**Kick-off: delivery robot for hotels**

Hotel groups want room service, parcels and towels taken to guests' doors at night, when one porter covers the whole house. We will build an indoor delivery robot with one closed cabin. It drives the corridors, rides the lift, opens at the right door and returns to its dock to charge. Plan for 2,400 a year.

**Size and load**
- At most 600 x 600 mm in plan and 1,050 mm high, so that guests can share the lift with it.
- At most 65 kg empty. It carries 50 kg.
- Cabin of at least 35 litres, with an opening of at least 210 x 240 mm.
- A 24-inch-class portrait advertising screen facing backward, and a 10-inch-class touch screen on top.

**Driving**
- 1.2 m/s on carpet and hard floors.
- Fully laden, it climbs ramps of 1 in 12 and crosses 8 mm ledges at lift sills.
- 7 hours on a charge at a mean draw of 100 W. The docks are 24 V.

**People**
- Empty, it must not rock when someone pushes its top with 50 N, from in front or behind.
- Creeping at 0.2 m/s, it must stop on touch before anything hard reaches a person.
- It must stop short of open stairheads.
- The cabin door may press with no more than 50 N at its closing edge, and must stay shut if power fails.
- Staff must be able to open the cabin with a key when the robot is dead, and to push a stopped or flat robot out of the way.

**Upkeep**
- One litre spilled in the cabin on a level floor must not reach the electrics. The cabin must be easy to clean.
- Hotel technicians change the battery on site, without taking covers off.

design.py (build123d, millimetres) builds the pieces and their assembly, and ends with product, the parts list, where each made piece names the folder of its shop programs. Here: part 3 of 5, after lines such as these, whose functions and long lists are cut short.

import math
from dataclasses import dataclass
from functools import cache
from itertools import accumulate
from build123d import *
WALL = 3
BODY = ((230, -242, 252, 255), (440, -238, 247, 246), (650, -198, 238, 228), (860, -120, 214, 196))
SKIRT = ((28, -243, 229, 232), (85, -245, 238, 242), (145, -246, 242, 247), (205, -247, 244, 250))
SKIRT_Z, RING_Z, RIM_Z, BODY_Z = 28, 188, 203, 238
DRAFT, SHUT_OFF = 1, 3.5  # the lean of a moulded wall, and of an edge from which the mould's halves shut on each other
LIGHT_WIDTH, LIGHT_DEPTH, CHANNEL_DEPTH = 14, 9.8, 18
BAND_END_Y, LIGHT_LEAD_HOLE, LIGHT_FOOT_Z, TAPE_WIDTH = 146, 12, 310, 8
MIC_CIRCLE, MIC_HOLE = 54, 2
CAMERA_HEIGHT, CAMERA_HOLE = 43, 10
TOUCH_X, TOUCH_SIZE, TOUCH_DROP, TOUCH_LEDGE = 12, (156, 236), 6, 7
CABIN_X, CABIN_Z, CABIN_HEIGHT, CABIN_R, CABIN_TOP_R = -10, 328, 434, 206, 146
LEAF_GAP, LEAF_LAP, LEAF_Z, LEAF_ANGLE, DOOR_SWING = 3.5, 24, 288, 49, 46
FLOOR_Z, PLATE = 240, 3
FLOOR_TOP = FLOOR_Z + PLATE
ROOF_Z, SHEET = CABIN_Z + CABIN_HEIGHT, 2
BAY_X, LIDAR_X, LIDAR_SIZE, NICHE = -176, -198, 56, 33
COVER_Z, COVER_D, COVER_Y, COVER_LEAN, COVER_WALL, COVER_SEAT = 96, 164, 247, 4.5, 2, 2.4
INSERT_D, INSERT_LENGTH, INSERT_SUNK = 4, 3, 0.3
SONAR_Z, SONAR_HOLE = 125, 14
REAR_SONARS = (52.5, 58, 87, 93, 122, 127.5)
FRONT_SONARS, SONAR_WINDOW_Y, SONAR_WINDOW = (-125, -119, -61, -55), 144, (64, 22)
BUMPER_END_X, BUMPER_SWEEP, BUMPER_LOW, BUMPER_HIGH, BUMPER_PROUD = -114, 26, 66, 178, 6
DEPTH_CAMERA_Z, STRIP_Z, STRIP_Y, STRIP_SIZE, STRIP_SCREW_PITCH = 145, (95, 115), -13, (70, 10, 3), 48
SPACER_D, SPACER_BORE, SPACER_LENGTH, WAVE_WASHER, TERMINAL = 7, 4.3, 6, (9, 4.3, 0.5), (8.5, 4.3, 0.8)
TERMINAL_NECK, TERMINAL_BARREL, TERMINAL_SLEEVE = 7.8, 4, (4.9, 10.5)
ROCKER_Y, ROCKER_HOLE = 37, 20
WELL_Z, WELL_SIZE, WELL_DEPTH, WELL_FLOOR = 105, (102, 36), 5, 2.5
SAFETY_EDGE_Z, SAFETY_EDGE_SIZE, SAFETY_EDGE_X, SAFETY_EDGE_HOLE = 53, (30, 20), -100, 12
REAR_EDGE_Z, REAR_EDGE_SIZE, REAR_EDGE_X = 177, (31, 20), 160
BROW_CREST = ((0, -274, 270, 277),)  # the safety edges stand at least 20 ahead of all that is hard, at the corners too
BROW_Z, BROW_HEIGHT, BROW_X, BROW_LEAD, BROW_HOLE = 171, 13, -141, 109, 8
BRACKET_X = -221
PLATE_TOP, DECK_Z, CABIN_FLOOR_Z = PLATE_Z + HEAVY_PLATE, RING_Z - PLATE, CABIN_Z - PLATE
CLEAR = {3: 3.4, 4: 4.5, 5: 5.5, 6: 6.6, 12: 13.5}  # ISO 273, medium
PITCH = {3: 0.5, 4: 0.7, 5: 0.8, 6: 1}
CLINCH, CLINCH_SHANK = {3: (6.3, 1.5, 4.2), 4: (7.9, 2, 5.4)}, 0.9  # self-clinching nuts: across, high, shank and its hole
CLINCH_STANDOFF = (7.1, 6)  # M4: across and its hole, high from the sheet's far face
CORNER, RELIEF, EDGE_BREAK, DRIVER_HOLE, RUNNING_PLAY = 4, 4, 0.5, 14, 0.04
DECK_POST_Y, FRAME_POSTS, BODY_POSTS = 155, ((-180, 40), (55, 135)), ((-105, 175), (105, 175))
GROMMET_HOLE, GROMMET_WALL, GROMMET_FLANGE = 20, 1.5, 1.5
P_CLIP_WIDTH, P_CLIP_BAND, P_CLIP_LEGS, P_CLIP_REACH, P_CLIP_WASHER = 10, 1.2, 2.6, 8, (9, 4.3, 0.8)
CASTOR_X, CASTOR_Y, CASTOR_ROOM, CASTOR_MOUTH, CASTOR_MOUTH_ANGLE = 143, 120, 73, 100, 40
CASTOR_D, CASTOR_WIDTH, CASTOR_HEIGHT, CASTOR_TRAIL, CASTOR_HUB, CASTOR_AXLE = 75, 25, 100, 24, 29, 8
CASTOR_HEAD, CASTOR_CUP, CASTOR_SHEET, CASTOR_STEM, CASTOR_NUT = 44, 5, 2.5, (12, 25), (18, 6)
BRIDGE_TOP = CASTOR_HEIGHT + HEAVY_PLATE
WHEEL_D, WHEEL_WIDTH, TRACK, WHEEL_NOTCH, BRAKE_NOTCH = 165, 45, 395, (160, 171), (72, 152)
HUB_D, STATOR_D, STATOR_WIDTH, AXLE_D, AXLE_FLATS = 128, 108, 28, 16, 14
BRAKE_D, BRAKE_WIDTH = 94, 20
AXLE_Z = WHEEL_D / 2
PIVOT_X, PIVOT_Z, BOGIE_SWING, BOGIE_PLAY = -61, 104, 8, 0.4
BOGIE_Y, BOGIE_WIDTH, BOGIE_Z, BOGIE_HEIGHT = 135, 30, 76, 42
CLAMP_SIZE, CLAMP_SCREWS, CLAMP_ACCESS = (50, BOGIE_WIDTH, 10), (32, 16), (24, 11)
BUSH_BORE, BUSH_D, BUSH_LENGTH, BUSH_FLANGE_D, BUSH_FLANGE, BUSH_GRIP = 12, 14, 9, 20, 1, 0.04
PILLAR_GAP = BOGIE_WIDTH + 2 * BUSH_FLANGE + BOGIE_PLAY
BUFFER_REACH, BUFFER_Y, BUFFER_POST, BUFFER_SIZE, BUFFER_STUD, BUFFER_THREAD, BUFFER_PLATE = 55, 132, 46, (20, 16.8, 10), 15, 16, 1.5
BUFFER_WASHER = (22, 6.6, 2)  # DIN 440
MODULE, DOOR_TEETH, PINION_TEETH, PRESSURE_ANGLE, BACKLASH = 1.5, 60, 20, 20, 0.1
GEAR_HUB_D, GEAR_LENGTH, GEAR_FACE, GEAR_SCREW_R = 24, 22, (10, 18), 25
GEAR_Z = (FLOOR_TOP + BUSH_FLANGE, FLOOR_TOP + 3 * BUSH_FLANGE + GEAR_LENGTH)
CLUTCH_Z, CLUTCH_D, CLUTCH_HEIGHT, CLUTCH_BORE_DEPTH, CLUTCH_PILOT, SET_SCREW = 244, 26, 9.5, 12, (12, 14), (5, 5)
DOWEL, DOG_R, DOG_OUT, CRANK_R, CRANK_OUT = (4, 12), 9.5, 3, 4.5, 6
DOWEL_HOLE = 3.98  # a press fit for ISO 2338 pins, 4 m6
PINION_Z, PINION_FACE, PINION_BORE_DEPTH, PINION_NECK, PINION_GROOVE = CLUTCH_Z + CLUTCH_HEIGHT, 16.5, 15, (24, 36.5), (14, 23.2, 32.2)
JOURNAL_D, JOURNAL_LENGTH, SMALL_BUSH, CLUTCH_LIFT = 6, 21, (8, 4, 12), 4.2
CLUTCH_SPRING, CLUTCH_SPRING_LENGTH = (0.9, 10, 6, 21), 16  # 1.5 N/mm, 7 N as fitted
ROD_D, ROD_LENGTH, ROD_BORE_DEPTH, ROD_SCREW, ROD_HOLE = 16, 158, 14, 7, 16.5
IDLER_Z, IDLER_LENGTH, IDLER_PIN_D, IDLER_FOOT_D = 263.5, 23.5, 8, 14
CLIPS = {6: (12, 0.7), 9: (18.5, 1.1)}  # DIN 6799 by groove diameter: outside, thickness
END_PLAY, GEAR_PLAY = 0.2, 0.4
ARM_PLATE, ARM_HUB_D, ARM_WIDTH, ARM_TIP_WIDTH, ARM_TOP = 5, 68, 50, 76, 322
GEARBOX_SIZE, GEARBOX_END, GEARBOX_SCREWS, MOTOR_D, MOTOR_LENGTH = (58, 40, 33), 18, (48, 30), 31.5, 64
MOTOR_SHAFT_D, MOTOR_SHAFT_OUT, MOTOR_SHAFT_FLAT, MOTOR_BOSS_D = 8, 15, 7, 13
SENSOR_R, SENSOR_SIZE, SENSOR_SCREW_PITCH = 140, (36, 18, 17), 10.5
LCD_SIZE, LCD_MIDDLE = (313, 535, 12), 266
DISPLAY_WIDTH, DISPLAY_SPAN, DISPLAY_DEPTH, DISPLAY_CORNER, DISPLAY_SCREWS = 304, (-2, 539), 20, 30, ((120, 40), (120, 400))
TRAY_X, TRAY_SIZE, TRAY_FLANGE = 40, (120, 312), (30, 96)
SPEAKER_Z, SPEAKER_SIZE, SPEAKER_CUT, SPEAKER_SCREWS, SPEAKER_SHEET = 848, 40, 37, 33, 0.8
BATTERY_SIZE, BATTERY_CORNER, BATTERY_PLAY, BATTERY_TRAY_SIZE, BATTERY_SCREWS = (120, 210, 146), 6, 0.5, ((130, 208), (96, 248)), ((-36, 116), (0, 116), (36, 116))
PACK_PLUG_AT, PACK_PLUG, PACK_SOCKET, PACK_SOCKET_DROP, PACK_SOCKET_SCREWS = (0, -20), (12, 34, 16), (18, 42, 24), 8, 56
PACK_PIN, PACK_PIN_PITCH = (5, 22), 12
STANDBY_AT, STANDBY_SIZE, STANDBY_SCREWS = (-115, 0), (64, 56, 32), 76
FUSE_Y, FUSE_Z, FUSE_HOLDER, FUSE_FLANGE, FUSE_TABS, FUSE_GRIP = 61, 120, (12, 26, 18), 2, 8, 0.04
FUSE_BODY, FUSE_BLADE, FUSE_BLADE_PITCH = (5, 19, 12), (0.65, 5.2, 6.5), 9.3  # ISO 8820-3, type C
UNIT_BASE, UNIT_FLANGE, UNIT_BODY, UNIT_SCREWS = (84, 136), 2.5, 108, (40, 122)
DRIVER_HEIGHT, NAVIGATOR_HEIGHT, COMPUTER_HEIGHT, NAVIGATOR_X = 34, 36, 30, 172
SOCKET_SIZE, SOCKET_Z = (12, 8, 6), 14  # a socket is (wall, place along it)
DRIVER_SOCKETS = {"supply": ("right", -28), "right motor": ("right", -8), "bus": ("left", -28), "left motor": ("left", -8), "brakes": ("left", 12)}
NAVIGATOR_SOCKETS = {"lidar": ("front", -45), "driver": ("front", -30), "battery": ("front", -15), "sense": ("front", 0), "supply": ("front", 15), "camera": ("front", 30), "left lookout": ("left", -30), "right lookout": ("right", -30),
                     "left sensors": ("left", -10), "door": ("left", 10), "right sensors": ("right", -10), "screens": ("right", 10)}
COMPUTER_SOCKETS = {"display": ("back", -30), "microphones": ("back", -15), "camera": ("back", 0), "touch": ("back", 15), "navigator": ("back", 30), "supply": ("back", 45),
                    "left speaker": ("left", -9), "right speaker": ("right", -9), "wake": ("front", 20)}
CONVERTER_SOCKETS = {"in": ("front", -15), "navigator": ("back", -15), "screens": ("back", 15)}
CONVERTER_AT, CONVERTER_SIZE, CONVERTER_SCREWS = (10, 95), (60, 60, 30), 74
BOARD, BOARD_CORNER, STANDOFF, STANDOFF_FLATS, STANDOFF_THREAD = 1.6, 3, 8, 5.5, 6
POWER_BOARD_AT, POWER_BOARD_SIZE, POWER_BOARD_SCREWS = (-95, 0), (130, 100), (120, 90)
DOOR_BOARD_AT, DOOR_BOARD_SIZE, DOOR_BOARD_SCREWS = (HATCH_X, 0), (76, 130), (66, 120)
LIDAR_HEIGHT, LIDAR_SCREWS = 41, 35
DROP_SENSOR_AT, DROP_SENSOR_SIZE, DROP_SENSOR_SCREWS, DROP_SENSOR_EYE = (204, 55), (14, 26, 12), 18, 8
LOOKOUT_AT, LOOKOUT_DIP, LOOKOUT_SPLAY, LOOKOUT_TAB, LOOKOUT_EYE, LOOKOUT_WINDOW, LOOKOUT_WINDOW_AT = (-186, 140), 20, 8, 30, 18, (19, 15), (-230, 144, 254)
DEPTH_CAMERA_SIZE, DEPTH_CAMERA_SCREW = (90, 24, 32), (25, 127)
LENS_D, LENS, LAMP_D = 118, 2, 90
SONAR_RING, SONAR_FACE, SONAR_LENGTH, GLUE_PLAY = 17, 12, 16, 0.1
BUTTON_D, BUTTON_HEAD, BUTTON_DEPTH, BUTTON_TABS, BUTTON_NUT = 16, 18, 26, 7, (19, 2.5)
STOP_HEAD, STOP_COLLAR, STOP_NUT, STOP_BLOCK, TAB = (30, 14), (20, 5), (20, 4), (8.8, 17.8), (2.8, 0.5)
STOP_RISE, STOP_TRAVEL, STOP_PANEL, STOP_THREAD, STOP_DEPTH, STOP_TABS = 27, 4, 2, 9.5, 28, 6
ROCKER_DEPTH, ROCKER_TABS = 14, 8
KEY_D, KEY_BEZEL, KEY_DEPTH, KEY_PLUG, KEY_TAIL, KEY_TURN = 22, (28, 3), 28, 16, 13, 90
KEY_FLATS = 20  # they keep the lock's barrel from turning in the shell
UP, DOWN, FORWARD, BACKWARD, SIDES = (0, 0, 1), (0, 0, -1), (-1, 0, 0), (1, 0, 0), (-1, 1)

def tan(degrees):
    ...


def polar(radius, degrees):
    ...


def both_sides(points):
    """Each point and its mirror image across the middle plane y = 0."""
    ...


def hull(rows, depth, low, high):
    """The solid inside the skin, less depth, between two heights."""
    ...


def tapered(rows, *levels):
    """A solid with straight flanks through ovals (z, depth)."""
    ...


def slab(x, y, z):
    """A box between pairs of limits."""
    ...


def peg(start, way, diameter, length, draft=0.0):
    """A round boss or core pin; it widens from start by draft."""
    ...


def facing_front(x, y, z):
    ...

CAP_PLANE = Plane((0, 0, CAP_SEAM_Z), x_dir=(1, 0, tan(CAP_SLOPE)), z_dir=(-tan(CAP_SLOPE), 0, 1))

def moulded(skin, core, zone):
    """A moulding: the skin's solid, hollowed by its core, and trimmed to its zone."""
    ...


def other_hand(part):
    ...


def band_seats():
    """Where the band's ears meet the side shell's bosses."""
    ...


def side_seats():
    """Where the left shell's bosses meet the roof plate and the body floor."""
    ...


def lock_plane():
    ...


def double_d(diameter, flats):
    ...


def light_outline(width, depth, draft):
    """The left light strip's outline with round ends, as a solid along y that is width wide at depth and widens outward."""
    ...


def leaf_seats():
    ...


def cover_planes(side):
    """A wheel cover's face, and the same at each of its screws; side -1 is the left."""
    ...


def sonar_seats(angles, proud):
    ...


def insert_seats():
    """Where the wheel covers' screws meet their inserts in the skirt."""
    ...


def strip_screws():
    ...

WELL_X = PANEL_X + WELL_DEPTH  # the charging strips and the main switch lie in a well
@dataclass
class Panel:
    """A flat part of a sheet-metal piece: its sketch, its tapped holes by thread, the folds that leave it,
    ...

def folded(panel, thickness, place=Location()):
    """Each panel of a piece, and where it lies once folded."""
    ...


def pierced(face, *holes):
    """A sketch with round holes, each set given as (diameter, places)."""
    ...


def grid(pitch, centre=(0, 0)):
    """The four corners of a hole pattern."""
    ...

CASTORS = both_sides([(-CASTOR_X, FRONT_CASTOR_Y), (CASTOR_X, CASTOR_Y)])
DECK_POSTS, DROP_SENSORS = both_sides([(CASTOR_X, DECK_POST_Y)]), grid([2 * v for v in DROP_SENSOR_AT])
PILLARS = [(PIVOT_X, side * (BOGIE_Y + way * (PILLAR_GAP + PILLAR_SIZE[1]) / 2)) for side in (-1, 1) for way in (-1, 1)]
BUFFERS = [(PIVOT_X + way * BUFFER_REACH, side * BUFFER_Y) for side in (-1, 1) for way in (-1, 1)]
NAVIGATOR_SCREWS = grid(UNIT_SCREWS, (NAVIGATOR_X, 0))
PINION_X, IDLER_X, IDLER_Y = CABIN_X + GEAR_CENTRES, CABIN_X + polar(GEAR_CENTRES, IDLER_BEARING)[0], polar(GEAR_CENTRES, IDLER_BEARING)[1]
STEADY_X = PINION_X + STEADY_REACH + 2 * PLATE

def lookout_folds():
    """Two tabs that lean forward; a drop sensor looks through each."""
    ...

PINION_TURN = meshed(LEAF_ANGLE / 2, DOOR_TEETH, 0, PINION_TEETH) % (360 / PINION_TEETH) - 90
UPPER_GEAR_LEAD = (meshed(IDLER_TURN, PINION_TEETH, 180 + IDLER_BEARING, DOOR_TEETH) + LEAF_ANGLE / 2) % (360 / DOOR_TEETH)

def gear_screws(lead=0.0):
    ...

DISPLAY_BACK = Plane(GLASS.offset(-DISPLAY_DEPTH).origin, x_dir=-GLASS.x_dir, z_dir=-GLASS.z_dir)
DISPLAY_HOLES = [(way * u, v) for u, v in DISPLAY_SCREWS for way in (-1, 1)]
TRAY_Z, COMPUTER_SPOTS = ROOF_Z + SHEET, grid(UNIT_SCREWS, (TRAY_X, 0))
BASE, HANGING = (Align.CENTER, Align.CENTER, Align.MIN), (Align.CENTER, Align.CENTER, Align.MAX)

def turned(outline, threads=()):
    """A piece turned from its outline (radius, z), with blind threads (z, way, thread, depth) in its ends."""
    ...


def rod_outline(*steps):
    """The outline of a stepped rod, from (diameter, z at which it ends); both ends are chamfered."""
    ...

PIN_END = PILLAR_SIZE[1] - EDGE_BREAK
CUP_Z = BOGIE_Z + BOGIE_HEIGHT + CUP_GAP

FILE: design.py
def spur_teeth(teeth):
    """An involute spur wheel's section, with a tooth on +x."""
    pitch = MODULE * teeth / 2
    base, root, tip = pitch * math.cos(math.radians(PRESSURE_ANGLE)), pitch - 1.25 * MODULE, pitch + MODULE

    def half_angle(radius):
        involute = [math.tan(a) - a for a in (math.radians(PRESSURE_ANGLE), math.acos(base / radius))]
        return math.degrees((math.pi * MODULE / 2 - BACKLASH) / (2 * pitch) + involute[0] - involute[1])

    low = max(base, root + 0.3 * MODULE)
    flank = [(radius, half_angle(radius)) for radius in (low, (low + tip) / 2, tip)]
    with BuildSketch() as wheel:
        with BuildLine():
            for k in range(teeth):
                middle, step = 360 * k / teeth, 360 / teeth
                rising, falling = ([polar(radius, middle + way * half) for radius, half in flank] for way in (-1, 1))
                ThreePointArc(*rising)
                ThreePointArc(rising[2], polar(tip, middle), falling[2])
                ThreePointArc(*falling[::-1])
                ThreePointArc(falling[0], polar(root, middle + step / 2), polar(low, middle + step - flank[0][1]))
        make_face()
    return wheel.sketch


def bore_lead_ins(part, diameter):
    return [edge for edge in part.edges().filter_by(GeomType.CIRCLE).sort_by(Axis.Z) if abs(edge.radius - diameter / 2) < 0.001 and edge.is_closed]


def make_door_gear():
    with BuildPart() as gear:
        Cylinder(GEAR_HUB_D / 2, GEAR_LENGTH, align=BASE)
        Hole(BUSH_D / 2)
        chamfer(gear.edges().filter_by(GeomType.CIRCLE), EDGE_BREAK)
        extrude(Pos(0, 0, GEAR_FACE[0]) * pierced(spur_teeth(DOOR_TEETH), (GEAR_HUB_D, [(0, 0)]), (4, gear_screws())), amount=GEAR_FACE[1] - GEAR_FACE[0], dir=(0, 0, 1))
    return gear.part


DOGS = both_sides([(0, DOG_R)])
CLUTCH_STEPS = ((CLUTCH_D, CLUTCH_HEIGHT), (CLUTCH_PILOT[0] - 2 * RUNNING_PLAY, CLUTCH_HEIGHT + CLUTCH_PILOT[1]))


def reamed_bore(mouth, way, diameter, depth):
    """A blind reamed hole, and the drill's hole a millimetre deeper."""
    return [peg(mouth, way, diameter, depth), peg(mouth, way, diameter - 0.2, depth + 1)]


def make_clutch_hub():
    """It is set on the motor's shaft. The pinion turns on its pilot, and two holes take the pinion's pins."""
    with BuildPart() as hub:
        add(turned(rod_outline(*CLUTCH_STEPS)))
        add(reamed_bore((0, 0, 0), UP, MOTOR_SHAFT_D, CLUTCH_BORE_DEPTH), mode=Mode.SUBTRACT)
        chamfer(bore_lead_ins(hub, MOTOR_SHAFT_D)[0], EDGE_BREAK)
        with Locations(*DOGS):
            Cylinder(CLEAR[DOWEL[0]] / 2, CLUTCH_HEIGHT, align=BASE, mode=Mode.SUBTRACT)
        add(peg((0, 0, CLUTCH_HEIGHT / 2), BACKWARD, SET_SCREW[0], CLUTCH_D), mode=Mode.SUBTRACT)
    return hub.part


def make_door_pinion():
    """The release rod's crank pin runs in the groove of its neck."""
    (neck, shoulder), (floor, low, high) = PINION_NECK, PINION_GROOVE
    with BuildPart() as pinion:
        add(turned(rod_outline((neck, low), (floor, high), (neck, shoulder), (JOURNAL_D - RUNNING_PLAY, shoulder + JOURNAL_LENGTH))))
        extrude(spur_teeth(PINION_TEETH), amount=PINION_FACE, dir=UP)
        add(reamed_bore((0, 0, 0), UP, CLUTCH_PILOT[0], PINION_BORE_DEPTH), mode=Mode.SUBTRACT)
        chamfer(bore_lead_ins(pinion, CLUTCH_PILOT[0])[0], EDGE_BREAK)
        for x, y in DOGS:
            add(peg((x, y, 0), UP, DOWEL_HOLE, DOWEL[1] - DOG_OUT), mode=Mode.SUBTRACT)
    return pinion.part


def make_clutch_spring():
    wire, outside = CLUTCH_SPRING[:2]
    return ring(outside, outside - 2 * wire, CLUTCH_SPRING_LENGTH)


def make_release_rod():
    """Its upper end is set on the lock's tail, and its lower end holds the crank pin."""
    with BuildPart() as rod:
        add(turned(rod_outline((ROD_D, ROD_LENGTH))))
        add(reamed_bore((0, 0, ROD_LENGTH), DOWN, MOTOR_SHAFT_D, ROD_BORE_DEPTH), mode=Mode.SUBTRACT)
        chamfer(bore_lead_ins(rod, MOTOR_SHAFT_D)[-1], EDGE_BREAK)
        add(peg((-CRANK_R, 0, 0), UP, DOWEL_HOLE, DOWEL[1] - CRANK_OUT), mode=Mode.SUBTRACT)
        add(peg((0, 0, ROD_LENGTH - ROD_SCREW), BACKWARD, SET_SCREW[0], ROD_D), mode=Mode.SUBTRACT)
    return rod.part

def make_door_idler():
    with BuildPart() as idler:
        extrude(spur_teeth(PINION_TEETH), amount=IDLER_LENGTH, dir=(0, 0, 1))
        Hole(IDLER_PIN_D / 2)
        chamfer(bore_lead_ins(idler, IDLER_PIN_D), EDGE_BREAK)
    return idler.part


def bare_board(size, screws):
    with BuildPart() as board:
        with BuildSketch():
            RectangleRounded(*size, BOARD_CORNER)
            with GridLocations(*screws, 2, 2):
                Circle(3.2 / 2, mode=Mode.SUBTRACT)
        extrude(amount=BOARD)
    return board.part


def make_power_board():
    return bare_board(POWER_BOARD_SIZE, POWER_BOARD_SCREWS)


def make_door_board():
    return bare_board(DOOR_BOARD_SIZE, DOOR_BOARD_SCREWS)


# ---------------------------------------------------------------- Standard parts

HEADS = {3: (5.7, 1.65, 2), 4: (7.6, 2.2, 2.5), 5: (9.5, 2.75, 3), 6: (10.5, 3.3, 4)}  # ISO 7380: across, high, key


def screw(thread, length, head, height, socket, dome=True, point=0.0):
    with BuildPart() as part:
        with BuildSketch(Plane.XZ):
            with BuildLine():
                tip = [(0, -length), (0.1 * thread, -length), (thread / 2, point - length)] if point else [(0, -length), (0.4 * thread, -length), (thread / 2, 0.1 * thread - length)]
                rim, crown = (head / 2, height * (0.15 if dome else 0.9)), (head * (0.25 if dome else 0.45), height)
                Polyline(crown, (0, height), *tip, (thread / 2, 0), (head / 2, 0), rim)
                SagittaArc(crown, rim, 0.1 * height if dome else 0.02 * height)
            make_face()
        revolve(axis=Axis.Z)
        with BuildSketch(Plane.XY.offset(height)):
            if socket:
                RegularPolygon(socket / 2, 6, major_radius=False)
            else:
                Rectangle(0.45 * head, 0.12 * head)
                Rectangle(0.12 * head, 0.45 * head)
        extrude(amount=-0.55 * height, mode=Mode.SUBTRACT)
    return part.part


def make_button_screw(thread, length):
    return screw(thread, length, *HEADS[thread])


def make_clamp_screw():
    return screw(6, 20, 10, 6, 5, dome=False)


def make_shell_screw():
    return screw(3.5, 13, 6.6, 2.9, 0, point=2.8)


def make_set_screw():
    with BuildPart() as part:
        Cylinder(SET_SCREW[0] / 2, SET_SCREW[1], align=HANGING)
        chamfer(part.edges().sort_by(Axis.Z)[0], 0.6)
        with BuildSketch():
            RegularPolygon(SET_SCREW[0] / 4, 6, major_radius=False)
        extrude(amount=-2.3, mode=Mode.SUBTRACT)
    return part.part


def make_dowel():
    diameter, length = DOWEL
    with BuildPart() as dowel:
        Cylinder(diameter / 2, length, align=BASE)
        chamfer(dowel.edges().filter_by(GeomType.CIRCLE), 0.4)
    return dowel.part


def hexagon_nut(flats, height, thread):
    with BuildPart() as nut:
        with BuildSketch():
            RegularPolygon(flats / 2, 6, major_radius=False)
            Circle(thread / 2, mode=Mode.SUBTRACT)
        extrude(amount=height)
    return nut.part


def make_castor_nut():
    return hexagon_nut(*CASTOR_NUT, CASTOR_STEM[0])


def make_button_nut():
    return hexagon_nut(*BUTTON_NUT, BUTTON_D)


def make_lock_nut():
    return hexagon_nut(KEY_D + 3, 3, KEY_D)


def ring(outside, bore, height):
    with BuildPart() as part:
        with BuildSketch():
            Circle(outside / 2)
            Circle(bore / 2, mode=Mode.SUBTRACT)
        extrude(amount=height)
    return part.part


def make_buffer_stud():
    with BuildPart() as stud:
        Cylinder(6 / 2, BUFFER_STUD, align=BASE)
        chamfer(stud.edges().sort_by(Axis.Z)[-1], 0.6)
        Cylinder(BUFFER_SIZE[0] / 2 - 1, BUFFER_PLATE, align=HANGING)
    return stud.part


def make_buffer_washer():
    return ring(*BUFFER_WASHER)


def make_rubber_buffer():
    root, tip, height = BUFFER_SIZE
    with BuildPart() as buffer:
        Cone(tip / 2, root / 2, height, align=HANGING)
        fillet(buffer.edges().group_by(Axis.Z)[0], 1.2)
        Cylinder(root / 2 - 1, BUFFER_PLATE, align=HANGING, mode=Mode.SUBTRACT)
    return buffer.part


def make_terminal_spacer():
    return ring(SPACER_D, SPACER_BORE, SPACER_LENGTH)


def make_wave_washer():
    return ring(*WAVE_WASHER)


def make_ring_terminal():
    # the barrel and its sleeve are drawn as one
    with BuildPart() as terminal:
        add(ring(*TERMINAL))
        with Locations((TERMINAL_NECK + 1, 0)):
            Box(TERMINAL_NECK - 2, 0.85 * TERMINAL_BARREL, TERMINAL[2], align=(Align.MAX, Align.CENTER, Align.MIN))
        add(peg((TERMINAL_NECK, 0, TERMINAL_BARREL / 2), (1, 0, 0), *TERMINAL_SLEEVE))
    return terminal.part


def make_clip(groove):
    outside, thickness = CLIPS[groove]
    with BuildPart() as clip:
        add(ring(outside, groove, thickness))
        with BuildSketch():
            Polygon((0, -0.42 * groove), (0.3 * groove, -0.42 * groove), (outside, -0.6 * groove), (outside, 0.6 * groove), (0.3 * groove, 0.42 * groove), (0, 0.42 * groove), align=None)
        extrude(amount=thickness, mode=Mode.SUBTRACT)
    return clip.part


def flanged_bush(bore, outside, length, flange_d):
    with BuildPart() as bush:
        with Locations((0, 0, BUSH_FLANGE)):
            Cylinder((outside + BUSH_GRIP) / 2, length, align=HANGING)
        chamfer(bush.edges().sort_by(Axis.Z)[0], 0.3)
        Cylinder(flange_d / 2, BUSH_FLANGE, align=BASE)
        Hole(bore / 2)
    return bush.part


def make_bush():
    return flanged_bush(BUSH_BORE, BUSH_D, BUSH_LENGTH, BUSH_FLANGE_D)


def make_pinion_bush():
    return flanged_bush(JOURNAL_D, *SMALL_BUSH)


def make_clinch_nut(thread):
    across, height, shank = CLINCH[thread]
    with BuildPart() as nut:
        Cylinder(across / 2, height, align=BASE)
        Cylinder(shank / 2, CLINCH_SHANK, align=HANGING)
        Hole(thread / 2)
    return nut.part


def make_cover_insert():
    with BuildPart() as insert:
        Cylinder(INSERT_D / 2, INSERT_LENGTH, align=HANGING)
        Hole(3 / 2)
    return insert.part


def p_clip_loop(bundle):
    return -bundle / 2 - P_CLIP_REACH, bundle / 2 + P_CLIP_BAND


def make_p_clip(bundle):
    """The screw stands on the origin; the bundle runs along y, toward -x."""
    x, z = p_clip_loop(bundle)
    with BuildPart() as clip:
        with BuildSketch(Plane.XZ):
            with Locations((x, 0)):
                Rectangle(P_CLIP_WIDTH / 2 - x, P_CLIP_LEGS, align=(Align.MIN, Align.MIN))
            with Locations((x, z)):
                Circle(z)
                Circle(bundle / 2, mode=Mode.SUBTRACT)
        extrude(amount=P_CLIP_WIDTH / 2, both=True)
        with Locations((0, 0, P_CLIP_LEGS)):
            Hole(4.4 / 2)
    return clip.part


def make_clip_washer():
    return ring(*P_CLIP_WASHER)


def make_grommet(hole):
    bore, seat, rim, tip = hole / 2 - GROMMET_WALL, hole / 2 - 0.1, hole / 2 + GROMMET_FLANGE, -2 * PLATE
    with BuildPart() as grommet:
        with BuildSketch(Plane.XZ):
            Polygon((bore, tip), (seat - 0.4, tip), (seat + 0.5, -PLATE - 0.1), (seat, -PLATE - 0.1), (seat, 0), (rim, 0),
                    (rim, GROMMET_FLANGE), (bore + 1, GROMMET_FLANGE), (bore, GROMMET_FLANGE - 1), align=None)
        revolve(axis=Axis.Z)
        with Locations((0, 0, -0.5)), PolarLocations(0, 3):
            Box(2 * rim, 1.5, -tip, align=HANGING, mode=Mode.SUBTRACT)
    return grommet.part


def make_standoff():
    undercut = 1.5 * PITCH[3]
    with BuildPart() as standoff:
        Cylinder(0.59 * STANDOFF_FLATS, STANDOFF, align=BASE)
        chamfer(standoff.edges().filter_by(GeomType.CIRCLE), 0.08 * STANDOFF_FLATS)
        with BuildSketch():
            RegularPolygon(STANDOFF_FLATS / 2, 6, major_radius=False, rotation=30)
        extrude(amount=STANDOFF, mode=Mode.INTERSECT)
        with Locations((0, 0, STANDOFF)):
            Cylinder(3 / 2, STANDOFF_THREAD, align=HANGING, mode=Mode.SUBTRACT)
        Cylinder(3 / 2 - 0.65 * PITCH[3], undercut, align=HANGING)
        with Locations((0, 0, -undercut)):
            Cylinder(3 / 2, STANDOFF_THREAD - undercut, align=HANGING)
        chamfer(standoff.edges().group_by(Axis.Z)[0], 0.6 * PITCH[3])
    return standoff.part


def make_clinch_standoff():
    return ring(CLINCH_STANDOFF[0], 4, CLINCH_STANDOFF[1])


# ---------------------------------------------------------------- Bought units

def make_castor_head():
    stem, length = CASTOR_STEM
    with BuildPart() as head:
        Cylinder(CASTOR_HEAD / 2, CASTOR_CUP, align=HANGING)
        fillet(head.edges().sort_by(Axis.Z)[-1], CASTOR_CUP / 2)
        Cylinder(stem / 2, CASTOR_CUP + CASTOR_SHEET + 2.4, align=HANGING)
        with Locations((0, 0, -CASTOR_CUP - CASTOR_SHEET - 0.4)):
            Cylinder(stem / 2 + 2.5, 2, align=HANGING)
        Cylinder(stem / 2, length, align=BASE)
        chamfer(head.edges().sort_by(Axis.Z)[-1], 1)
    return head.part


def castor_axle():
    return Location((CASTOR_TRAIL, 0, CASTOR_D / 2 - CASTOR_HEIGHT), (90, 0, 0))


def make_castor_fork():
    top, crown, width = -CASTOR_CUP - 0.2, 0.7 * CASTOR_HEAD, CASTOR_HUB + 2 * CASTOR_SHEET
    with BuildPart() as fork:
        with BuildSketch(Plane.XY.offset(top)):
            Circle(CASTOR_HEAD / 2)
            Rectangle(crown, width)
            Circle(CASTOR_STEM[0] / 2 + 0.1, mode=Mode.SUBTRACT)
        extrude(amount=-CASTOR_SHEET)
        for side in (-1, 1):
            with BuildSketch(Plane.XZ.offset(side * (CASTOR_HUB + CASTOR_SHEET) / 2)):
                with Locations((0, top - CASTOR_SHEET / 2)):
                    Rectangle(crown, CASTOR_SHEET)
                with Locations((CASTOR_TRAIL, CASTOR_D / 2 - CASTOR_HEIGHT)):
                    Circle(1.3 * CASTOR_AXLE)
                make_hull()
            extrude(amount=CASTOR_SHEET / 2, both=True)
        with Locations(castor_axle()):
            Cylinder(0.85 * CASTOR_AXLE, width + 0.8 * CASTOR_AXLE)
            Cylinder(0.85 * CASTOR_AXLE, CASTOR_HUB, mode=Mode.SUBTRACT)
            Cylinder(CASTOR_AXLE / 2, CASTOR_HUB)
    return fork.part


def make_castor_wheel():
    with BuildPart() as wheel:
        with Locations(castor_axle()):
            Cylinder(CASTOR_D / 2, CASTOR_WIDTH)
            fillet(wheel.edges().filter_by(GeomType.CIRCLE), 0.2 * CASTOR_WIDTH)
            Cylinder(0.37 * CASTOR_D, CASTOR_WIDTH, mode=Mode.SUBTRACT)
            Cylinder(0.37 * CASTOR_D, CASTOR_WIDTH / 2)
            Cylinder(1.15 * CASTOR_AXLE, CASTOR_HUB - 0.4)
            Cylinder(CASTOR_AXLE / 2 + 0.1, CASTOR_HUB, mode=Mode.SUBTRACT)
    return wheel.part


def make_hub_stator():
    """The wound stator and the brake's coil body on their fixed axle; two flats key the axle in the bogie."""
    shoulder, end = (TRACK / 2 - BOGIE_Y + way * BOGIE_WIDTH / 2 for way in (-1, 1))
    with BuildPart() as stator:
        Cylinder(STATOR_D / 2, STATOR_WIDTH)
        with Locations((0, 0, WHEEL_WIDTH / 2 + END_PLAY)):
            Cylinder(BRAKE_D / 2, BRAKE_WIDTH - END_PLAY, align=BASE)
        with Locations((0, 0, 4 - WHEEL_WIDTH / 2)):
            Cylinder(AXLE_D / 2, end + WHEEL_WIDTH / 2 - 4, align=BASE)
        with Locations(*((way * (AXLE_FLATS + AXLE_D) / 2, 0, shoulder) for way in (-1, 1))):
            Box(AXLE_D, AXLE_D, end, align=BASE, mode=Mode.SUBTRACT)
    return stator.part


def make_hub_rotor():
    """The magnet ring between its two covers, which hold the bearings."""
    with BuildPart() as rotor:
        Cylinder(HUB_D / 2, WHEEL_WIDTH - 4)
        Cylinder(20, WHEEL_WIDTH)
        chamfer(rotor.edges().filter_by(GeomType.CIRCLE).group_by(SortBy.RADIUS)[-1], 1)
        Cylinder(STATOR_D / 2 + 0.5, STATOR_WIDTH + 1, mode=Mode.SUBTRACT)
        with Locations((0, 0, 3 - WHEEL_WIDTH / 2)):
            Cylinder(AXLE_D / 2 + 0.03, WHEEL_WIDTH, align=BASE, mode=Mode.SUBTRACT)
    return rotor.part


def make_hub_tyre():
    with BuildPart() as tyre:
        with BuildSketch(Plane.XZ) as section:
            with Locations((HUB_D / 2, 0)):
                Rectangle((WHEEL_D - HUB_D) / 2, WHEEL_WIDTH, align=(Align.MIN, Align.CENTER))
            fillet(section.vertices().group_by(Axis.X)[-1], 9)
            with Locations((WHEEL_D / 2, -7), (WHEEL_D / 2, 7)):
                Circle(1.5, mode=Mode.SUBTRACT)
        revolve(axis=Axis.Z)
    return tyre.part


def make_door_motor():
    """The worm gearbox, with the motor and its encoder along +x."""
    middle, height = GEARBOX_SIZE[0] / 2 - GEARBOX_END, GEARBOX_SIZE[2]
    with BuildPart() as motor:
        with BuildSketch():
            with Locations((middle, 0)):
                RectangleRounded(*GEARBOX_SIZE[:2], 3)
        extrude(amount=-height)
        add(peg((middle + GEARBOX_SIZE[0] / 2, 0, -height / 2), (1, 0, 0), MOTOR_D, MOTOR_LENGTH))
        Cylinder(MOTOR_BOSS_D / 2, 1, align=BASE)
        Cylinder(MOTOR_SHAFT_D / 2 + 0.05, 2 * height - 6, mode=Mode.SUBTRACT)
        with Locations(*grid(GEARBOX_SCREWS, (middle, 0))):
            Hole(4 / 2, 6)
    return motor.part


def make_door_motor_shaft():
    with BuildPart() as shaft:
        with Locations((0, 0, MOTOR_SHAFT_OUT)):
            Cylinder(MOTOR_SHAFT_D / 2 - 0.01, MOTOR_SHAFT_OUT + GEARBOX_SIZE[2] - 4, align=HANGING)
        chamfer(shaft.edges().filter_by(GeomType.CIRCLE), 0.4)
        with Locations((MOTOR_SHAFT_FLAT, 0, MOTOR_SHAFT_OUT)):
            Box(MOTOR_SHAFT_D, MOTOR_SHAFT_D, 12, align=HANGING, mode=Mode.SUBTRACT)
    return shaft.part


def make_door_sensor():
    with BuildPart() as sensor:
        Box(*SENSOR_SIZE, align=BASE)
        chamfer(sensor.edges().filter_by(Axis.Z), 1)
        with Locations(*((SENSOR_SIZE[0] / 4, way * SENSOR_SCREW_PITCH / 2, SENSOR_SIZE[2]) for way in (-1, 1))):
            CounterBoreHole(3.2 / 2, 6.2 / 2, SENSOR_SIZE[2] - PLATE)
    return sensor.part


def make_drop_sensor():
    """It looks at the floor through a hole in the bottom plate."""
    with BuildPart() as sensor:
        Box(*DROP_SENSOR_SIZE, align=BASE)
        chamfer(sensor.edges().filter_by(Axis.Z), 1)
        Hole(DROP_SENSOR_EYE / 2, 0.5)
        with Locations(*((0, way * DROP_SENSOR_SCREWS / 2, DROP_SENSOR_SIZE[2]) for way in (-1, 1))):
            CounterBoreHole(3.2 / 2, 6.2 / 2, DROP_SENSOR_SIZE[2] - PLATE)
    return sensor.part


EDGE_SECTION = ((-0.5, 0.6), (-0.2, 1), (0.2, 1), (0.5, 0.6))  # shares of an edge's height and depth


def skirt_edge(z, size, limits):
    """A soft rubber profile with a chain of closed contacts inside, bent round the skirt between two limits along x."""
    depth, height = size
    section = [(z + rise * height, -share * depth) for rise, share in EDGE_SECTION]
    return moulded(tapered(SKIRT, *section), hull(SKIRT, 0, SKIRT_Z, RING_Z + 2), slab(limits, (-320, 320), (0, RING_Z)))


def make_rear_safety_edge():
    return skirt_edge(SAFETY_EDGE_Z, REAR_EDGE_SIZE, (REAR_EDGE_X, 320))


def make_rear_upper_safety_edge():
    """It stands ahead of the body and its lock."""
    return skirt_edge(REAR_EDGE_Z, REAR_EDGE_SIZE, (REAR_EDGE_X, 320))


def make_safety_edge():
    """It runs round the front at the height of a foot."""
    return skirt_edge(SAFETY_EDGE_Z, SAFETY_EDGE_SIZE, (-320, SAFETY_EDGE_X))


def make_upper_safety_edge():
    """The same along the bumper's brow, where the base is widest; it runs out round both corners, past the tyres' tracks."""
    section = [(BROW_Z + rise * BROW_HEIGHT, 3 * (1 - share)) for rise, share in EDGE_SECTION]
    return moulded(tapered(BROW_CREST, *section), hull(SKIRT, -BUMPER_PROUD, 50, 195), slab((-320, BROW_X), (-320, 320), (0, RING_Z)))


def make_battery():
    """Its plug lies off the middle, so that it goes home one way round only."""
    with BuildPart() as battery:
        Box(*BATTERY_SIZE, align=BASE)
        fillet(battery.edges().filter_by(Axis.Z), BATTERY_CORNER)
        with Locations((*PACK_PLUG_AT, BATTERY_SIZE[2])):
            Box(*PACK_PLUG, align=BASE)
        chamfer(battery.edges().group_by(Axis.Z)[-1], 2)
        with Locations((*PACK_PLUG_AT, BATTERY_SIZE[2] + PACK_PLUG[2])), GridLocations(0, PACK_PIN_PITCH, 1, 2):
            Hole(PACK_PIN[0] / 2, PACK_PLUG[2] - 2)
    return battery.part


def make_battery_socket():
    """It hangs through the deck, and the battery plugs into it as it is pushed home."""
    # its float and its two signal contacts are not drawn
    with BuildPart() as socket:
        with BuildSketch():
            RectangleRounded(PACK_SOCKET[0] + 4, PACK_SOCKET_SCREWS + 10, CORNER)
            with GridLocations(0, PACK_SOCKET_SCREWS, 1, 2):
                Circle(CLEAR[3] / 2, mode=Mode.SUBTRACT)
        extrude(amount=PLATE)
        with BuildSketch(Plane.XY.offset(-PACK_SOCKET_DROP)):
            RectangleRounded(*PACK_SOCKET[:2], 2)
        extrude(amount=PACK_SOCKET[2])
        with Locations((0, 0, -PACK_SOCKET_DROP)):
            Box(PACK_PLUG[0] + 2, PACK_PLUG[1] + 2, PACK_PLUG[2], align=BASE, mode=Mode.SUBTRACT)
        with GridLocations(0, PACK_PIN_PITCH, 1, 2):
            Hole(PACK_PIN[0] / 2)
    return socket.part


def make_socket_pin():
    with BuildPart() as pin:
        Cylinder(PACK_PIN[0] / 2, PACK_PIN[1], align=HANGING)
        chamfer(pin.edges().sort_by(Axis.Z)[0], 1)
    return pin.part


def make_standby_pack():
    with BuildPart() as pack:
        with BuildSketch():
            RectangleRounded(STANDBY_SCREWS + 12, STANDBY_SIZE[1], CORNER)
            with GridLocations(STANDBY_SCREWS, 0, 2, 1):
                Circle(CLEAR[4] / 2, mode=Mode.SUBTRACT)
        extrude(amount=UNIT_FLANGE)
        Box(*STANDBY_SIZE, align=BASE)
        fillet(pack.edges().group_by(Axis.Z)[-1], 2)
    return pack.part


def make_blade_fuse():
    with BuildPart() as fuse:
        Box(*FUSE_BODY, align=BASE)
        chamfer(fuse.edges().group_by(Axis.Z)[-1], 0.6)
        with GridLocations(0, FUSE_BLADE_PITCH, 1, 2):
            Box(*FUSE_BLADE, align=HANGING)
    return fuse.part


def make_fuse_holder():
    width, height, depth = FUSE_HOLDER
    with BuildPart() as holder:
        Box(width, height, depth, align=HANGING)
        fillet(holder.edges().filter_by(Axis.Z), 1)
        Box(width + 3, height + 3, FUSE_FLANGE, align=BASE)
        with BuildSketch(Plane.YZ):  # the sprung wings that snap behind the bracket
            Polygon((-height / 2 - 0.8, -SHEET), (1 - height / 2, -14), (height / 2 - 1, -14), (height / 2 + 0.8, -SHEET), align=None)
        extrude(amount=3, both=True)
        with Locations((0, 0, -depth)), GridLocations(0, FUSE_BLADE_PITCH, 1, 2):
            Box(6.3, 0.8, FUSE_TABS, align=HANGING)
        with Locations((0, 0, FUSE_FLANGE)), GridLocations(0, FUSE_BLADE_PITCH, 1, 2):
            Box(FUSE_BLADE[0] - FUSE_GRIP, FUSE_BLADE[1], FUSE_BLADE[2] + 1, align=HANGING, mode=Mode.SUBTRACT)
    return holder.part


def socket_mouth(size, wall, along):
    """The mouth of a socket in one wall of a case; z points out of it."""
    u, v = {"front": (-1, 0), "back": (1, 0), "left": (0, -1), "right": (0, 1)}[wall]
    return Location(Plane((u * size[0] / 2 + abs(v) * along, v * size[1] / 2 + abs(u) * along, SOCKET_Z), x_dir=(-v, u, 0), z_dir=(u, v, 0)))


UNIT_SIZE = UNIT_BASE[0], UNIT_BODY


def finned_case(size, height, base, screws, sockets):
    """A finned aluminium case with its sockets, on a base with screw holes."""
    with BuildPart() as case:
        with BuildSketch():
            RectangleRounded(*base, CORNER)
            with Locations(*screws):
                Circle(CLEAR[4] / 2, mode=Mode.SUBTRACT)
        extrude(amount=UNIT_FLANGE)
        Box(*size, height, align=BASE)
        with Locations((0, 0, height)):
            with GridLocations(0, 8, 1, int(size[1] / 8) - 1):
                Box(size[0], 4, 6, align=HANGING, mode=Mode.SUBTRACT)
        with Locations(*(socket_mouth(size, *socket) for socket in sockets.values())):
            Box(*SOCKET_SIZE, align=HANGING, mode=Mode.SUBTRACT)
    return case.part


def make_servo_driver():
    return finned_case(UNIT_SIZE, DRIVER_HEIGHT, UNIT_BASE, grid(UNIT_SCREWS), DRIVER_SOCKETS)


def make_navigation_computer():
    return finned_case(UNIT_SIZE, NAVIGATOR_HEIGHT, UNIT_BASE, grid(UNIT_SCREWS), NAVIGATOR_SOCKETS)


def make_screen_computer():
    with BuildPart() as computer:
        add(finned_case(UNIT_SIZE, COMPUTER_HEIGHT, UNIT_BASE, grid(UNIT_SCREWS), COMPUTER_SOCKETS))
        for y in (-40, 40):  # Wi-Fi and 4G aerials
            add([peg((-UNIT_BASE[0] / 2, y, 14), (-1, 0, 0), 8, 14), peg((-UNIT_BASE[0] / 2 - 14, y, 9), (0, 0, 1), 10, 80, -1)])
    return computer.part


def make_converter():
    return finned_case(CONVERTER_SIZE[:2], CONVERTER_SIZE[2], (CONVERTER_SCREWS + 12, CONVERTER_SIZE[1]), [(-CONVERTER_SCREWS / 2, 0), (CONVERTER_SCREWS / 2, 0)], CONVERTER_SOCKETS)


def make_lidar():
    # its head turns under a fixed window, and is not drawn
    with BuildPart() as lidar:
        with BuildSketch():
            RectangleRounded(LIDAR_SIZE, LIDAR_SIZE, 8)
        extrude(amount=LIDAR_HEIGHT / 2)
        Cylinder(LIDAR_SIZE / 2 - 3, LIDAR_HEIGHT, align=BASE)
        fillet(lidar.edges().sort_by(Axis.Z)[-1], 4)
        with GridLocations(LIDAR_SCREWS, LIDAR_SCREWS, 2, 2):
            Cylinder(3 / 2, 5, align=BASE, mode=Mode.SUBTRACT)
    return lidar.part


def make_depth_camera():
    width, height, depth = DEPTH_CAMERA_SIZE
    ear = DEPTH_CAMERA_SCREW[1] - DEPTH_CAMERA_Z
    with BuildPart() as camera:
        with BuildSketch():
            RectangleRounded(width, height, 10)
        extrude(amount=depth)
        with BuildSketch():
            with Locations((0, ear + 5)):
                RectangleRounded(2 * DEPTH_CAMERA_SCREW[0] + 10, 20, CORNER)
            with Locations((-DEPTH_CAMERA_SCREW[0], ear), (DEPTH_CAMERA_SCREW[0], ear)):
                Circle(CLEAR[4] / 2, mode=Mode.SUBTRACT)
        extrude(amount=WALL)
        with Locations((-25, 0, depth), (0, 0, depth), (25, 0, depth)):
            Hole(5, 1)
    return camera.part


def make_sonar_sleeve():
    with BuildPart() as sleeve:
        Cylinder(SONAR_RING / 2, 1.2, align=BASE)
        chamfer(sleeve.edges().sort_by(Axis.Z)[-1], 0.6)
        Cylinder((SONAR_HOLE - GLUE_PLAY) / 2, SONAR_LENGTH, align=HANGING)
        Cylinder(SONAR_FACE / 2, 20, mode=Mode.SUBTRACT)
    return sleeve.part


def make_sonar_transducer():
    with BuildPart() as transducer:
        with Locations((0, 0, 0.8)):
            Cylinder(SONAR_FACE / 2, 10.8, align=HANGING)
    return transducer.part


def make_cover_lamp():
    with BuildPart() as lamp:
        Cylinder(LAMP_D / 2, WALL, align=BASE)
    return lamp.part


@cache
def make_left_light_tape():
    return moulded(hull(BODY, CHANNEL_DEPTH - 2, 270, 710), hull(BODY, CHANNEL_DEPTH, 280, 700), light_outline(TAPE_WIDTH, LIGHT_DEPTH + 2, DRAFT))


def make_right_light_tape():
    return other_hand(make_left_light_tape())


def make_display():
    """A square-cornered LCD module behind a cover glass that is cut to suit the window, on a spacer frame; the window masks the picture's corners."""
    with BuildPart() as display:
        with BuildSketch():
            with Locations((0, sum(DISPLAY_SPAN) / 2)):
                RectangleRounded(DISPLAY_WIDTH, DISPLAY_SPAN[1] - DISPLAY_SPAN[0], DISPLAY_CORNER)
        extrude(amount=LCD_SIZE[2] - DISPLAY_DEPTH)
        with Locations((0, LCD_MIDDLE, -DISPLAY_DEPTH)):
            Box(*LCD_SIZE, align=BASE)
        with Locations(*((u, v, -DISPLAY_DEPTH) for u, v in DISPLAY_HOLES)):
            Cylinder(4 / 2, 10, align=BASE, mode=Mode.SUBTRACT)
    return display.part


def make_touch_screen():
    with BuildPart() as screen:
        with BuildSketch():
            RectangleRounded(TOUCH_SIZE[0] - 1, TOUCH_SIZE[1] - 1, 11.5)
        extrude(amount=TOUCH_DROP)
        chamfer(screen.edges().group_by(Axis.Z)[-1], 0.6)
        with BuildSketch():
            RectangleRounded(*(side - 2 * TOUCH_LEDGE - 3 for side in TOUCH_SIZE), 6)
        extrude(amount=-10)
    return screen.part


def make_microphone_ring():
    with BuildPart() as microphones:
        Cylinder(MIC_CIRCLE / 2 + 4, 5, align=HANGING)
    return microphones.part


def make_rear_camera():
    with BuildPart() as camera:
        Cylinder((CAMERA_HOLE - GLUE_PLAY) / 2, 5, align=HANGING)
        with Locations((0, 0, -5)):
            Cylinder(7, 8, align=HANGING)
        Hole(2.5, 0.6)
    return camera.part


def make_loudspeaker():
    # frame, cone and magnet are drawn as one
    with BuildPart() as speaker:
        with BuildSketch():
            RectangleRounded(SPEAKER_SIZE, SPEAKER_SIZE, 3.5)
            with GridLocations(SPEAKER_SCREWS, SPEAKER_SCREWS, 2, 2):
                Circle(3.2 / 2, mode=Mode.SUBTRACT)
        extrude(amount=SPEAKER_SHEET)
        Cylinder(SPEAKER_CUT / 2, 2.3, align=BASE)
        Cone(SPEAKER_CUT / 2 - 2, SPEAKER_CUT / 2 - 0.6, 8, align=HANGING)
        Cylinder(15, 18, align=HANGING)
        with Locations((0, 0, 2.3)):
            Cone(5, SPEAKER_CUT / 2 - 2, 7, align=HANGING, mode=Mode.SUBTRACT)
    return speaker.part


def panel_switch(head, rise, barrel, depth, tabs):
    """A round switch: a head in front of the panel; a threaded barrel, a contact block and its tabs behind."""
    # what moves in it is drawn as one with it
    with BuildPart() as switch:
        Cylinder(head / 2, rise, align=BASE)
        chamfer(switch.edges().sort_by(Axis.Z)[-1], 0.4 * min(rise, 3))
        Cylinder(barrel / 2, depth / 2, align=HANGING)
        Cylinder(barrel / 2 - 1, depth, align=HANGING)
        with Locations((0, -2, -depth), (0, 2, -depth)):
            Box(*TAB, tabs, align=HANGING)
    return switch.part


def make_push_button():
    with BuildPart() as button:
        add(panel_switch(BUTTON_HEAD, 2, BUTTON_D, BUTTON_DEPTH, BUTTON_TABS))
        Cylinder(6, 2.3, align=BASE)
    return button.part


def make_stop_body():
    with BuildPart() as body:
        Cylinder(STOP_COLLAR[0] / 2, STOP_COLLAR[1], align=BASE)
        fillet(body.edges().group_by(Axis.Z)[-1], 1.2)
        Cylinder(BUTTON_D / 2, STOP_THREAD, align=HANGING)
        with Locations((0, 0, STOP_COLLAR[1])):
            Cylinder(0.41 * BUTTON_D + 0.15, 2 * STOP_TRAVEL + 2, mode=Mode.SUBTRACT)
    return body.part


def make_stop_head():
    across, height = STOP_HEAD
    with BuildPart() as head:
        with Locations((0, 0, STOP_RISE)):
            Cylinder(across / 2, height, align=HANGING)
        fillet(head.edges().group_by(Axis.Z)[-1], height / 2)
        fillet(head.edges().group_by(Axis.Z)[0], 1.5)
        with Locations((0, 0, STOP_COLLAR[1] - 0.8)):
            Cylinder(0.41 * BUTTON_D, STOP_RISE - STOP_COLLAR[1] - 2, align=BASE)
        with BuildSketch(Plane.XY.offset(STOP_RISE)):  # arrows that show the way to turn
            for angle in (0, 120, 240):
                SlotArc(CenterArc((0, 0), 0.19 * across, angle, 60), 0.035 * across)
                with Locations(Location(polar(0.19 * across, angle), angle + 30)):
                    RegularPolygon(0.07 * across, 3)
        extrude(amount=-0.7, mode=Mode.SUBTRACT)
    return head.part


def make_stop_nut():
    across, height = STOP_NUT
    with BuildPart() as nut:
        with Locations((0, 0, -STOP_PANEL - height / 2)):
            Cylinder(across / 2, height)
            with PolarLocations(across / 2, 12):
                Cylinder(0.05 * across, height, mode=Mode.SUBTRACT)
            Cylinder(BUTTON_D / 2, height, mode=Mode.SUBTRACT)
    return nut.part


def make_stop_contacts():
    """Two contact blocks on a coupling, which clips onto the body behind the panel."""
    (width, length), coupling = STOP_BLOCK, 6
    with BuildPart() as contacts:
        with Locations((0, 0, -STOP_THREAD)):
            Box(STOP_COLLAR[0], STOP_COLLAR[0], coupling, align=HANGING)
        fillet(contacts.edges().filter_by(Axis.Z), 2)
        with Locations((0, 0, -STOP_DEPTH)):
            with GridLocations(width, 0, 2, 1):
                Box(width - 0.3, length, STOP_DEPTH - STOP_THREAD - coupling, align=BASE)
            with GridLocations(width, length - 1.6 * TAB[0], 2, 2):
                Box(*TAB, STOP_TABS, align=HANGING)
    return contacts.part


def make_lock_barrel():
    with BuildPart() as barrel:
        Cylinder(KEY_BEZEL[0] / 2, KEY_BEZEL[1], align=BASE)
        chamfer(barrel.edges().sort_by(Axis.Z)[-1], 1.2)
        extrude(double_d(KEY_D, KEY_FLATS), amount=KEY_DEPTH, dir=DOWN)
        Hole(KEY_PLUG / 2 + 0.05)
    return barrel.part


def make_lock_plug():
    """Its tail is like the door motor's shaft, round with a flat."""
    with BuildPart() as plug:
        with Locations((0, 0, KEY_BEZEL[1])):
            Cylinder(KEY_PLUG / 2, KEY_BEZEL[1] + KEY_DEPTH + 1, align=HANGING)
            chamfer(plug.edges().sort_by(Axis.Z)[-1], 0.6)
            Box(2, 9, 10, mode=Mode.SUBTRACT)
        with Locations((0, 0, -KEY_DEPTH - 1)):
            Cylinder(MOTOR_SHAFT_D / 2 - 0.01, KEY_TAIL, align=HANGING)
            chamfer(plug.edges().sort_by(Axis.Z)[0], 0.4)
            with Locations((MOTOR_SHAFT_FLAT, 0)):
                Box(MOTOR_SHAFT_D, MOTOR_SHAFT_D, KEY_TAIL, align=HANGING, mode=Mode.SUBTRACT)
    return plug.part


def make_rocker_switch():
    # the rocker is drawn as one with its body
    r = ROCKER_HOLE / 2 - 0.15
    with BuildPart() as switch:
        Cylinder(ROCKER_HOLE / 2 + 1.5, 2, align=BASE)
        fillet(switch.edges().sort_by(Axis.Z)[-1], 1)
        Cylinder(r, ROCKER_DEPTH, align=HANGING)
        with Locations((-3.5, 0, -ROCKER_DEPTH), (3.5, 0, -ROCKER_DEPTH)):
            Box(0.8, 4.8, ROCKER_TABS, align=HANGING)
        with BuildSketch(Plane.XZ):  # the rocker, and the sprung wings that snap behind the panel
            Polygon((-7, 1), (7, 1), (7, 4.4), (0, 2.2), (-7, 2.1), align=None)
            Polygon((-r - 0.7, -WELL_FLOOR), (-r + 1, -13), (r - 1, -13), (r + 0.7, -WELL_FLOOR), align=None)
        extrude(amount=3, both=True)
    return switch.part


# ---------------------------------------------------------------- Places


def at(point, way=UP, x=None):
    """The place of a piece whose z axis points along way."""
    return Location(Plane(point, x_dir=x, z_dir=way))


def on(z, spots, way=UP):
    return [at((x, y, z), way) for x, y in spots]


def on_both_sides(seats, back):
    """Screws that go in from inside along y: back is the way from the left seats to their heads."""
    return [at((seat.X, -side * (seat.Y + back), seat.Z), (0, -side, 0)) for side in SIDES for seat in seats]


LOCKS = {  # liquid thread lock cracks ABS, so machine screws that clamp a moulding have a patch instead
    "thread lock": ("Bridge screw", "Deck post screw", "Clamp screw", "Plate screw", "Castor nut", "Buffer post screw", "Battery screw", "Unit screw", "Deck screw", "Body post screw",
                    "Body floor screw", "Cabin post screw", "Cabin floor screw", "Idler pin screw", "Motor screw", "Set screw", "Pinion bracket screw", "Arm screw", "Frame screw",
                    "Display screw", "Bracket screw"),
    "nylon lock patch": ("Skirt screw", "Bumper screw", "Strip screw", "Cover screw", "Rim screw", "Leaf screw", "Rear shell screw", "Liner screw", "Roof screw", "Front shell screw", "Tray screw",
                         "Standby pack screw"),
}


def named(name):
    return next((f"{name}, {lock}" for lock, screws in LOCKS.items() if name in screws), name)


def copies(name, *numbers):
    return [f"{named(name)}-{k}" for k in numbers]


def put(name, numbers, way, travel):
    return {"put": copies(name, *numbers), "from": [round(v, 4) for v in way], "travel": travel}


def put_by(name, numbers, *path):
    return {"put": copies(name, *numbers), "path": [[round(v, 2) for v in move] for move in path]}


def along_axes(name, places, numbers=None, travel=30):
    """Steps that put copies in along their own z axes, those that point the same way together."""
    ways = {}
    for k in numbers or range(1, len(places) + 1):
        ways.setdefault(tuple(round(v, 4) for v in Plane(places[k - 1]).z_dir), []).append(k)
    return [put(name, ks, way, travel) for way, ks in ways.items()]

def group(name, steps, way, travel):
    """Steps that build a group aside and put it in."""
    return [{"group": name, "steps": steps}, {"put": [f"@{name}"], "from": [round(v, 4) for v in way], "travel": travel}]


def share(index, count):
    """The numbers of the copies that belong to the first or the second of two like groups."""
    return range(index * count + 1, (index + 1) * count + 1)


def bought(name, what, material, finish, grams, **more):
    return {name: {"bought": what, "material": material, "finish": finish, "grams": grams, **more}}


def thread(d, pitch, spots, start, end, male=False):
    return [{"male": male, "d": d, "pitch": pitch, "from": [x, y, start], "to": [x, y, end]} for x, y in spots]


def cable(d, *corners, finish="black rubber", ends_on="frame"):
    """A cable that runs straight from corner to corner, and rounds each with a radius of four diameters where there is room."""
    points = [corner.position if isinstance(corner, Location) else Vector(corner) for corner in corners]
    ways = [(b - a).normalized() for a, b in zip(points, points[1:])]
    wants = [0, *(4 * d * tan(a.get_angle(b) / 2) for a, b in zip(ways, ways[1:])), 0]
    room = [min(1, (b - a).length / (first + second)) if first + second else 1 for a, b, first, second in zip(points, points[1:], wants, wants[1:])]
    through = [(points[0], ways[0])]
    for k in range(1, len(points) - 1):
        setback = wants[k] * min(room[k - 1], room[k])
        through += [(points[k] - ways[k - 1] * setback, ways[k - 1]), (points[k] + ways[k] * setback, ways[k])]
    through.append((points[-1], ways[-1]))
    through = [step for step, after in zip(through, [*through[1:], None]) if after is None or (after[0] - step[0]).length > 1]
    bodies = ["frame"] * (len(through) - 3) + [ends_on] * 3
    return {"d": d, "finish": finish, "through": [[body, [round(v, 2) for v in point], [round(v, 3) for v in way]] for body, (point, way) in zip(bodies, through)]}


if __name__ == "__main__":
    m3x5, m3x6, m3x8, m4x8, m4x10, m4x12, m4x25, m5x8, m6x12 = (make_button_screw(*size) for size in ((3, 5), (3, 6), (3, 8), (4, 8), (4, 10), (4, 12), (4, 25), (5, 8), (6, 12)))
    shell_screw, bush, grommet = make_shell_screw(), make_bush(), make_grommet(GROMMET_HOLE)
    cap_place = Location(CAP_PLANE)

    castors = on(CASTOR_HEIGHT, CASTORS)
    castor_nuts = on(BOGIE_Z + BOGIE_HEIGHT, CASTORS[:2]) + on(BRIDGE_TOP, CASTORS[2:])
    wheels = [at((0, side * TRACK / 2, AXLE_Z), (0, -side, 0), UP) for side in SIDES]
    bogie_bushes = [at((PIVOT_X, side * BOGIE_Y + way * BOGIE_WIDTH / 2, PIVOT_Z), (0, way, 0)) for side in SIDES for way in SIDES]
    bogie_pins = [at((PIVOT_X, side * BOGIE_Y - PIN_END - PILLAR_GAP / 2, PIVOT_Z), (0, 1, 0)) for side in SIDES]
    buffer_posts, buffers, cups = on(DECK_Z - BUFFER_POST, BUFFERS), on(DECK_Z - BUFFER_POST - BUFFER_WASHER[2], BUFFERS), on(CUP_Z, BUFFERS[::2])
    clamp_z = AXLE_Z - AXLE_FLATS / 2 - CLAMP_SIZE[2]
    units = {
        "driver": (Pos(CASTOR_X, 0, BRIDGE_TOP), UNIT_SIZE, DRIVER_SOCKETS),
        "navigator": (Pos(NAVIGATOR_X, 0, RING_Z), UNIT_SIZE, NAVIGATOR_SOCKETS),
        "converter": (Pos(*CONVERTER_AT, RING_Z), CONVERTER_SIZE, CONVERTER_SOCKETS),
        "computer": (Pos(TRAY_X, 0, TRAY_Z + CLINCH_STANDOFF[1]), UNIT_SIZE, COMPUTER_SOCKETS),
    }
    unit_screws = on(BRIDGE_TOP + UNIT_FLANGE, grid(UNIT_SCREWS, (CASTOR_X, 0))) + on(RING_Z + UNIT_FLANGE, NAVIGATOR_SCREWS)
    deck_screws = on(RING_Z, PILLARS + both_sides(FRAME_POSTS) + DECK_POSTS)
    board_spots = [*((x, y, RING_Z) for x, y in grid(POWER_BOARD_SCREWS, POWER_BOARD_AT)), *((x, y, FLOOR_TOP) for x, y in grid(DOOR_BOARD_SCREWS, DOOR_BOARD_AT))]
    camera_screws = [at((BRACKET_X - WALL, side * DEPTH_CAMERA_SCREW[0], DEPTH_CAMERA_SCREW[1]), FORWARD) for side in SIDES]
    sonars = [Location(seat.offset(0.2)) for seat in sonar_seats(REAR_SONARS, 0) + sonar_seats(FRONT_SONARS, BUMPER_PROUD)]
    covers = [at(face.origin, face.z_dir, (-side, 0, 0)) for side in SIDES for face in cover_planes(side)[:1]]
    cover_screws = [Location(face.offset(-COVER_SEAT)) for side in SIDES for face in cover_planes(side)[1:]]
    inserts = [Location(seat) for seat in insert_seats()]
    strip_heads = [at((WELL_X + WELL_FLOOR, y, z), BACKWARD) for y, z in strip_screws()]
    spacers = [at((WELL_X, STRIP_Y, z), BACKWARD, (0, -1, 0)) for z in STRIP_Z]
    terminals = [spacer * Pos(0, 0, SPACER_LENGTH) for spacer in spacers]
    rocker_switch = at((WELL_X, ROCKER_Y, WELL_Z), FORWARD, UP)
    socket_pins = [Pos(PACK_PLUG_AT[0], PACK_PLUG_AT[1] + way * PACK_PIN_PITCH / 2, RING_Z - PACK_SOCKET_DROP + PACK_SOCKET[2]) for way in SIDES]
    fuse_holders = [Location(facing_front(BRACKET_X, side * FUSE_Y, FUSE_Z)) for side in SIDES]
    lookouts = [Pos(0, 0, FLOOR_Z) * tab * Pos(LOOKOUT_EYE, 0, PLATE) for _, tab in folded(Panel(None, folds=lookout_folds()), PLATE)][1:]
    drop_sensors = on(PLATE_TOP, DROP_SENSORS) + lookouts
    drop_screws = [place * Pos(0, way * DROP_SENSOR_SCREWS / 2, PLATE) for place in drop_sensors for way in SIDES]

    door_turns = [Location((CABIN_X, 0, 0), (0, 0, -side * LEAF_ANGLE / 2)) for side in SIDES]
    gears = [turn * Location((0, 0, z), (0, 0, lead)) for turn, z, lead in zip(door_turns, GEAR_Z, (0, UPPER_GEAR_LEAD))]
    arms = [turn * Pos(0, 0, z + GEAR_FACE[1]) for turn, z in zip(door_turns, GEAR_Z)]
    leaves = [turn * Pos(-CABIN_X, 0) for turn in door_turns]
    gear_bushes = [gear * at((0, 0, z), way) for gear in gears for z, way in ((GEAR_LENGTH, UP), (0, DOWN))]
    arm_screws = [gear * Pos(x, y, GEAR_FACE[1] + ARM_PLATE) for gear in gears for x, y in gear_screws()]
    leaf_screws = [leaf * at(seat - Vector(WALL, 0, 0), FORWARD) for leaf in leaves for seat in leaf_seats()]
    door_motor_place = Location((PINION_X, 0, FLOOR_Z), (0, 0, -90))
    clutch, pinion = (Location((PINION_X, 0, z), (0, 0, PINION_TURN)) for z in (CLUTCH_Z, PINION_Z))
    pinion_bracket = Pos(STEADY_X, 0, FLOOR_TOP)
    clutch_spring = Pos(PINION_X, 0, PINION_Z + PINION_NECK[1])
    lock = Location(lock_plane())
    lock_nut, release_rod = lock * at((0, 0, -WALL - 0.05), DOWN), lock * Pos(0, 0, -KEY_DEPTH - 1 - ROD_LENGTH)
    dowels = [*(pinion * Pos(x, y, -DOG_OUT) for x, y in DOGS), release_rod * Pos(-CRANK_R, 0, -CRANK_OUT)]
    set_screws = [host * at((MOTOR_SHAFT_FLAT - MOTOR_SHAFT_D / 2 + SET_SCREW[1], 0, z), BACKWARD) for host, z in ((clutch, CLUTCH_HEIGHT / 2), (release_rod, ROD_LENGTH - ROD_SCREW))]

    display_screws = [Location(DISPLAY_BACK) * Pos(u, v, SHEET) for u, v in DISPLAY_HOLES]
    band_screws = on_both_sides(band_seats(), 2.5)
    side_screws = on_both_sides(side_seats()[:2], SHEET) + on_both_sides(side_seats()[2:], PLATE)
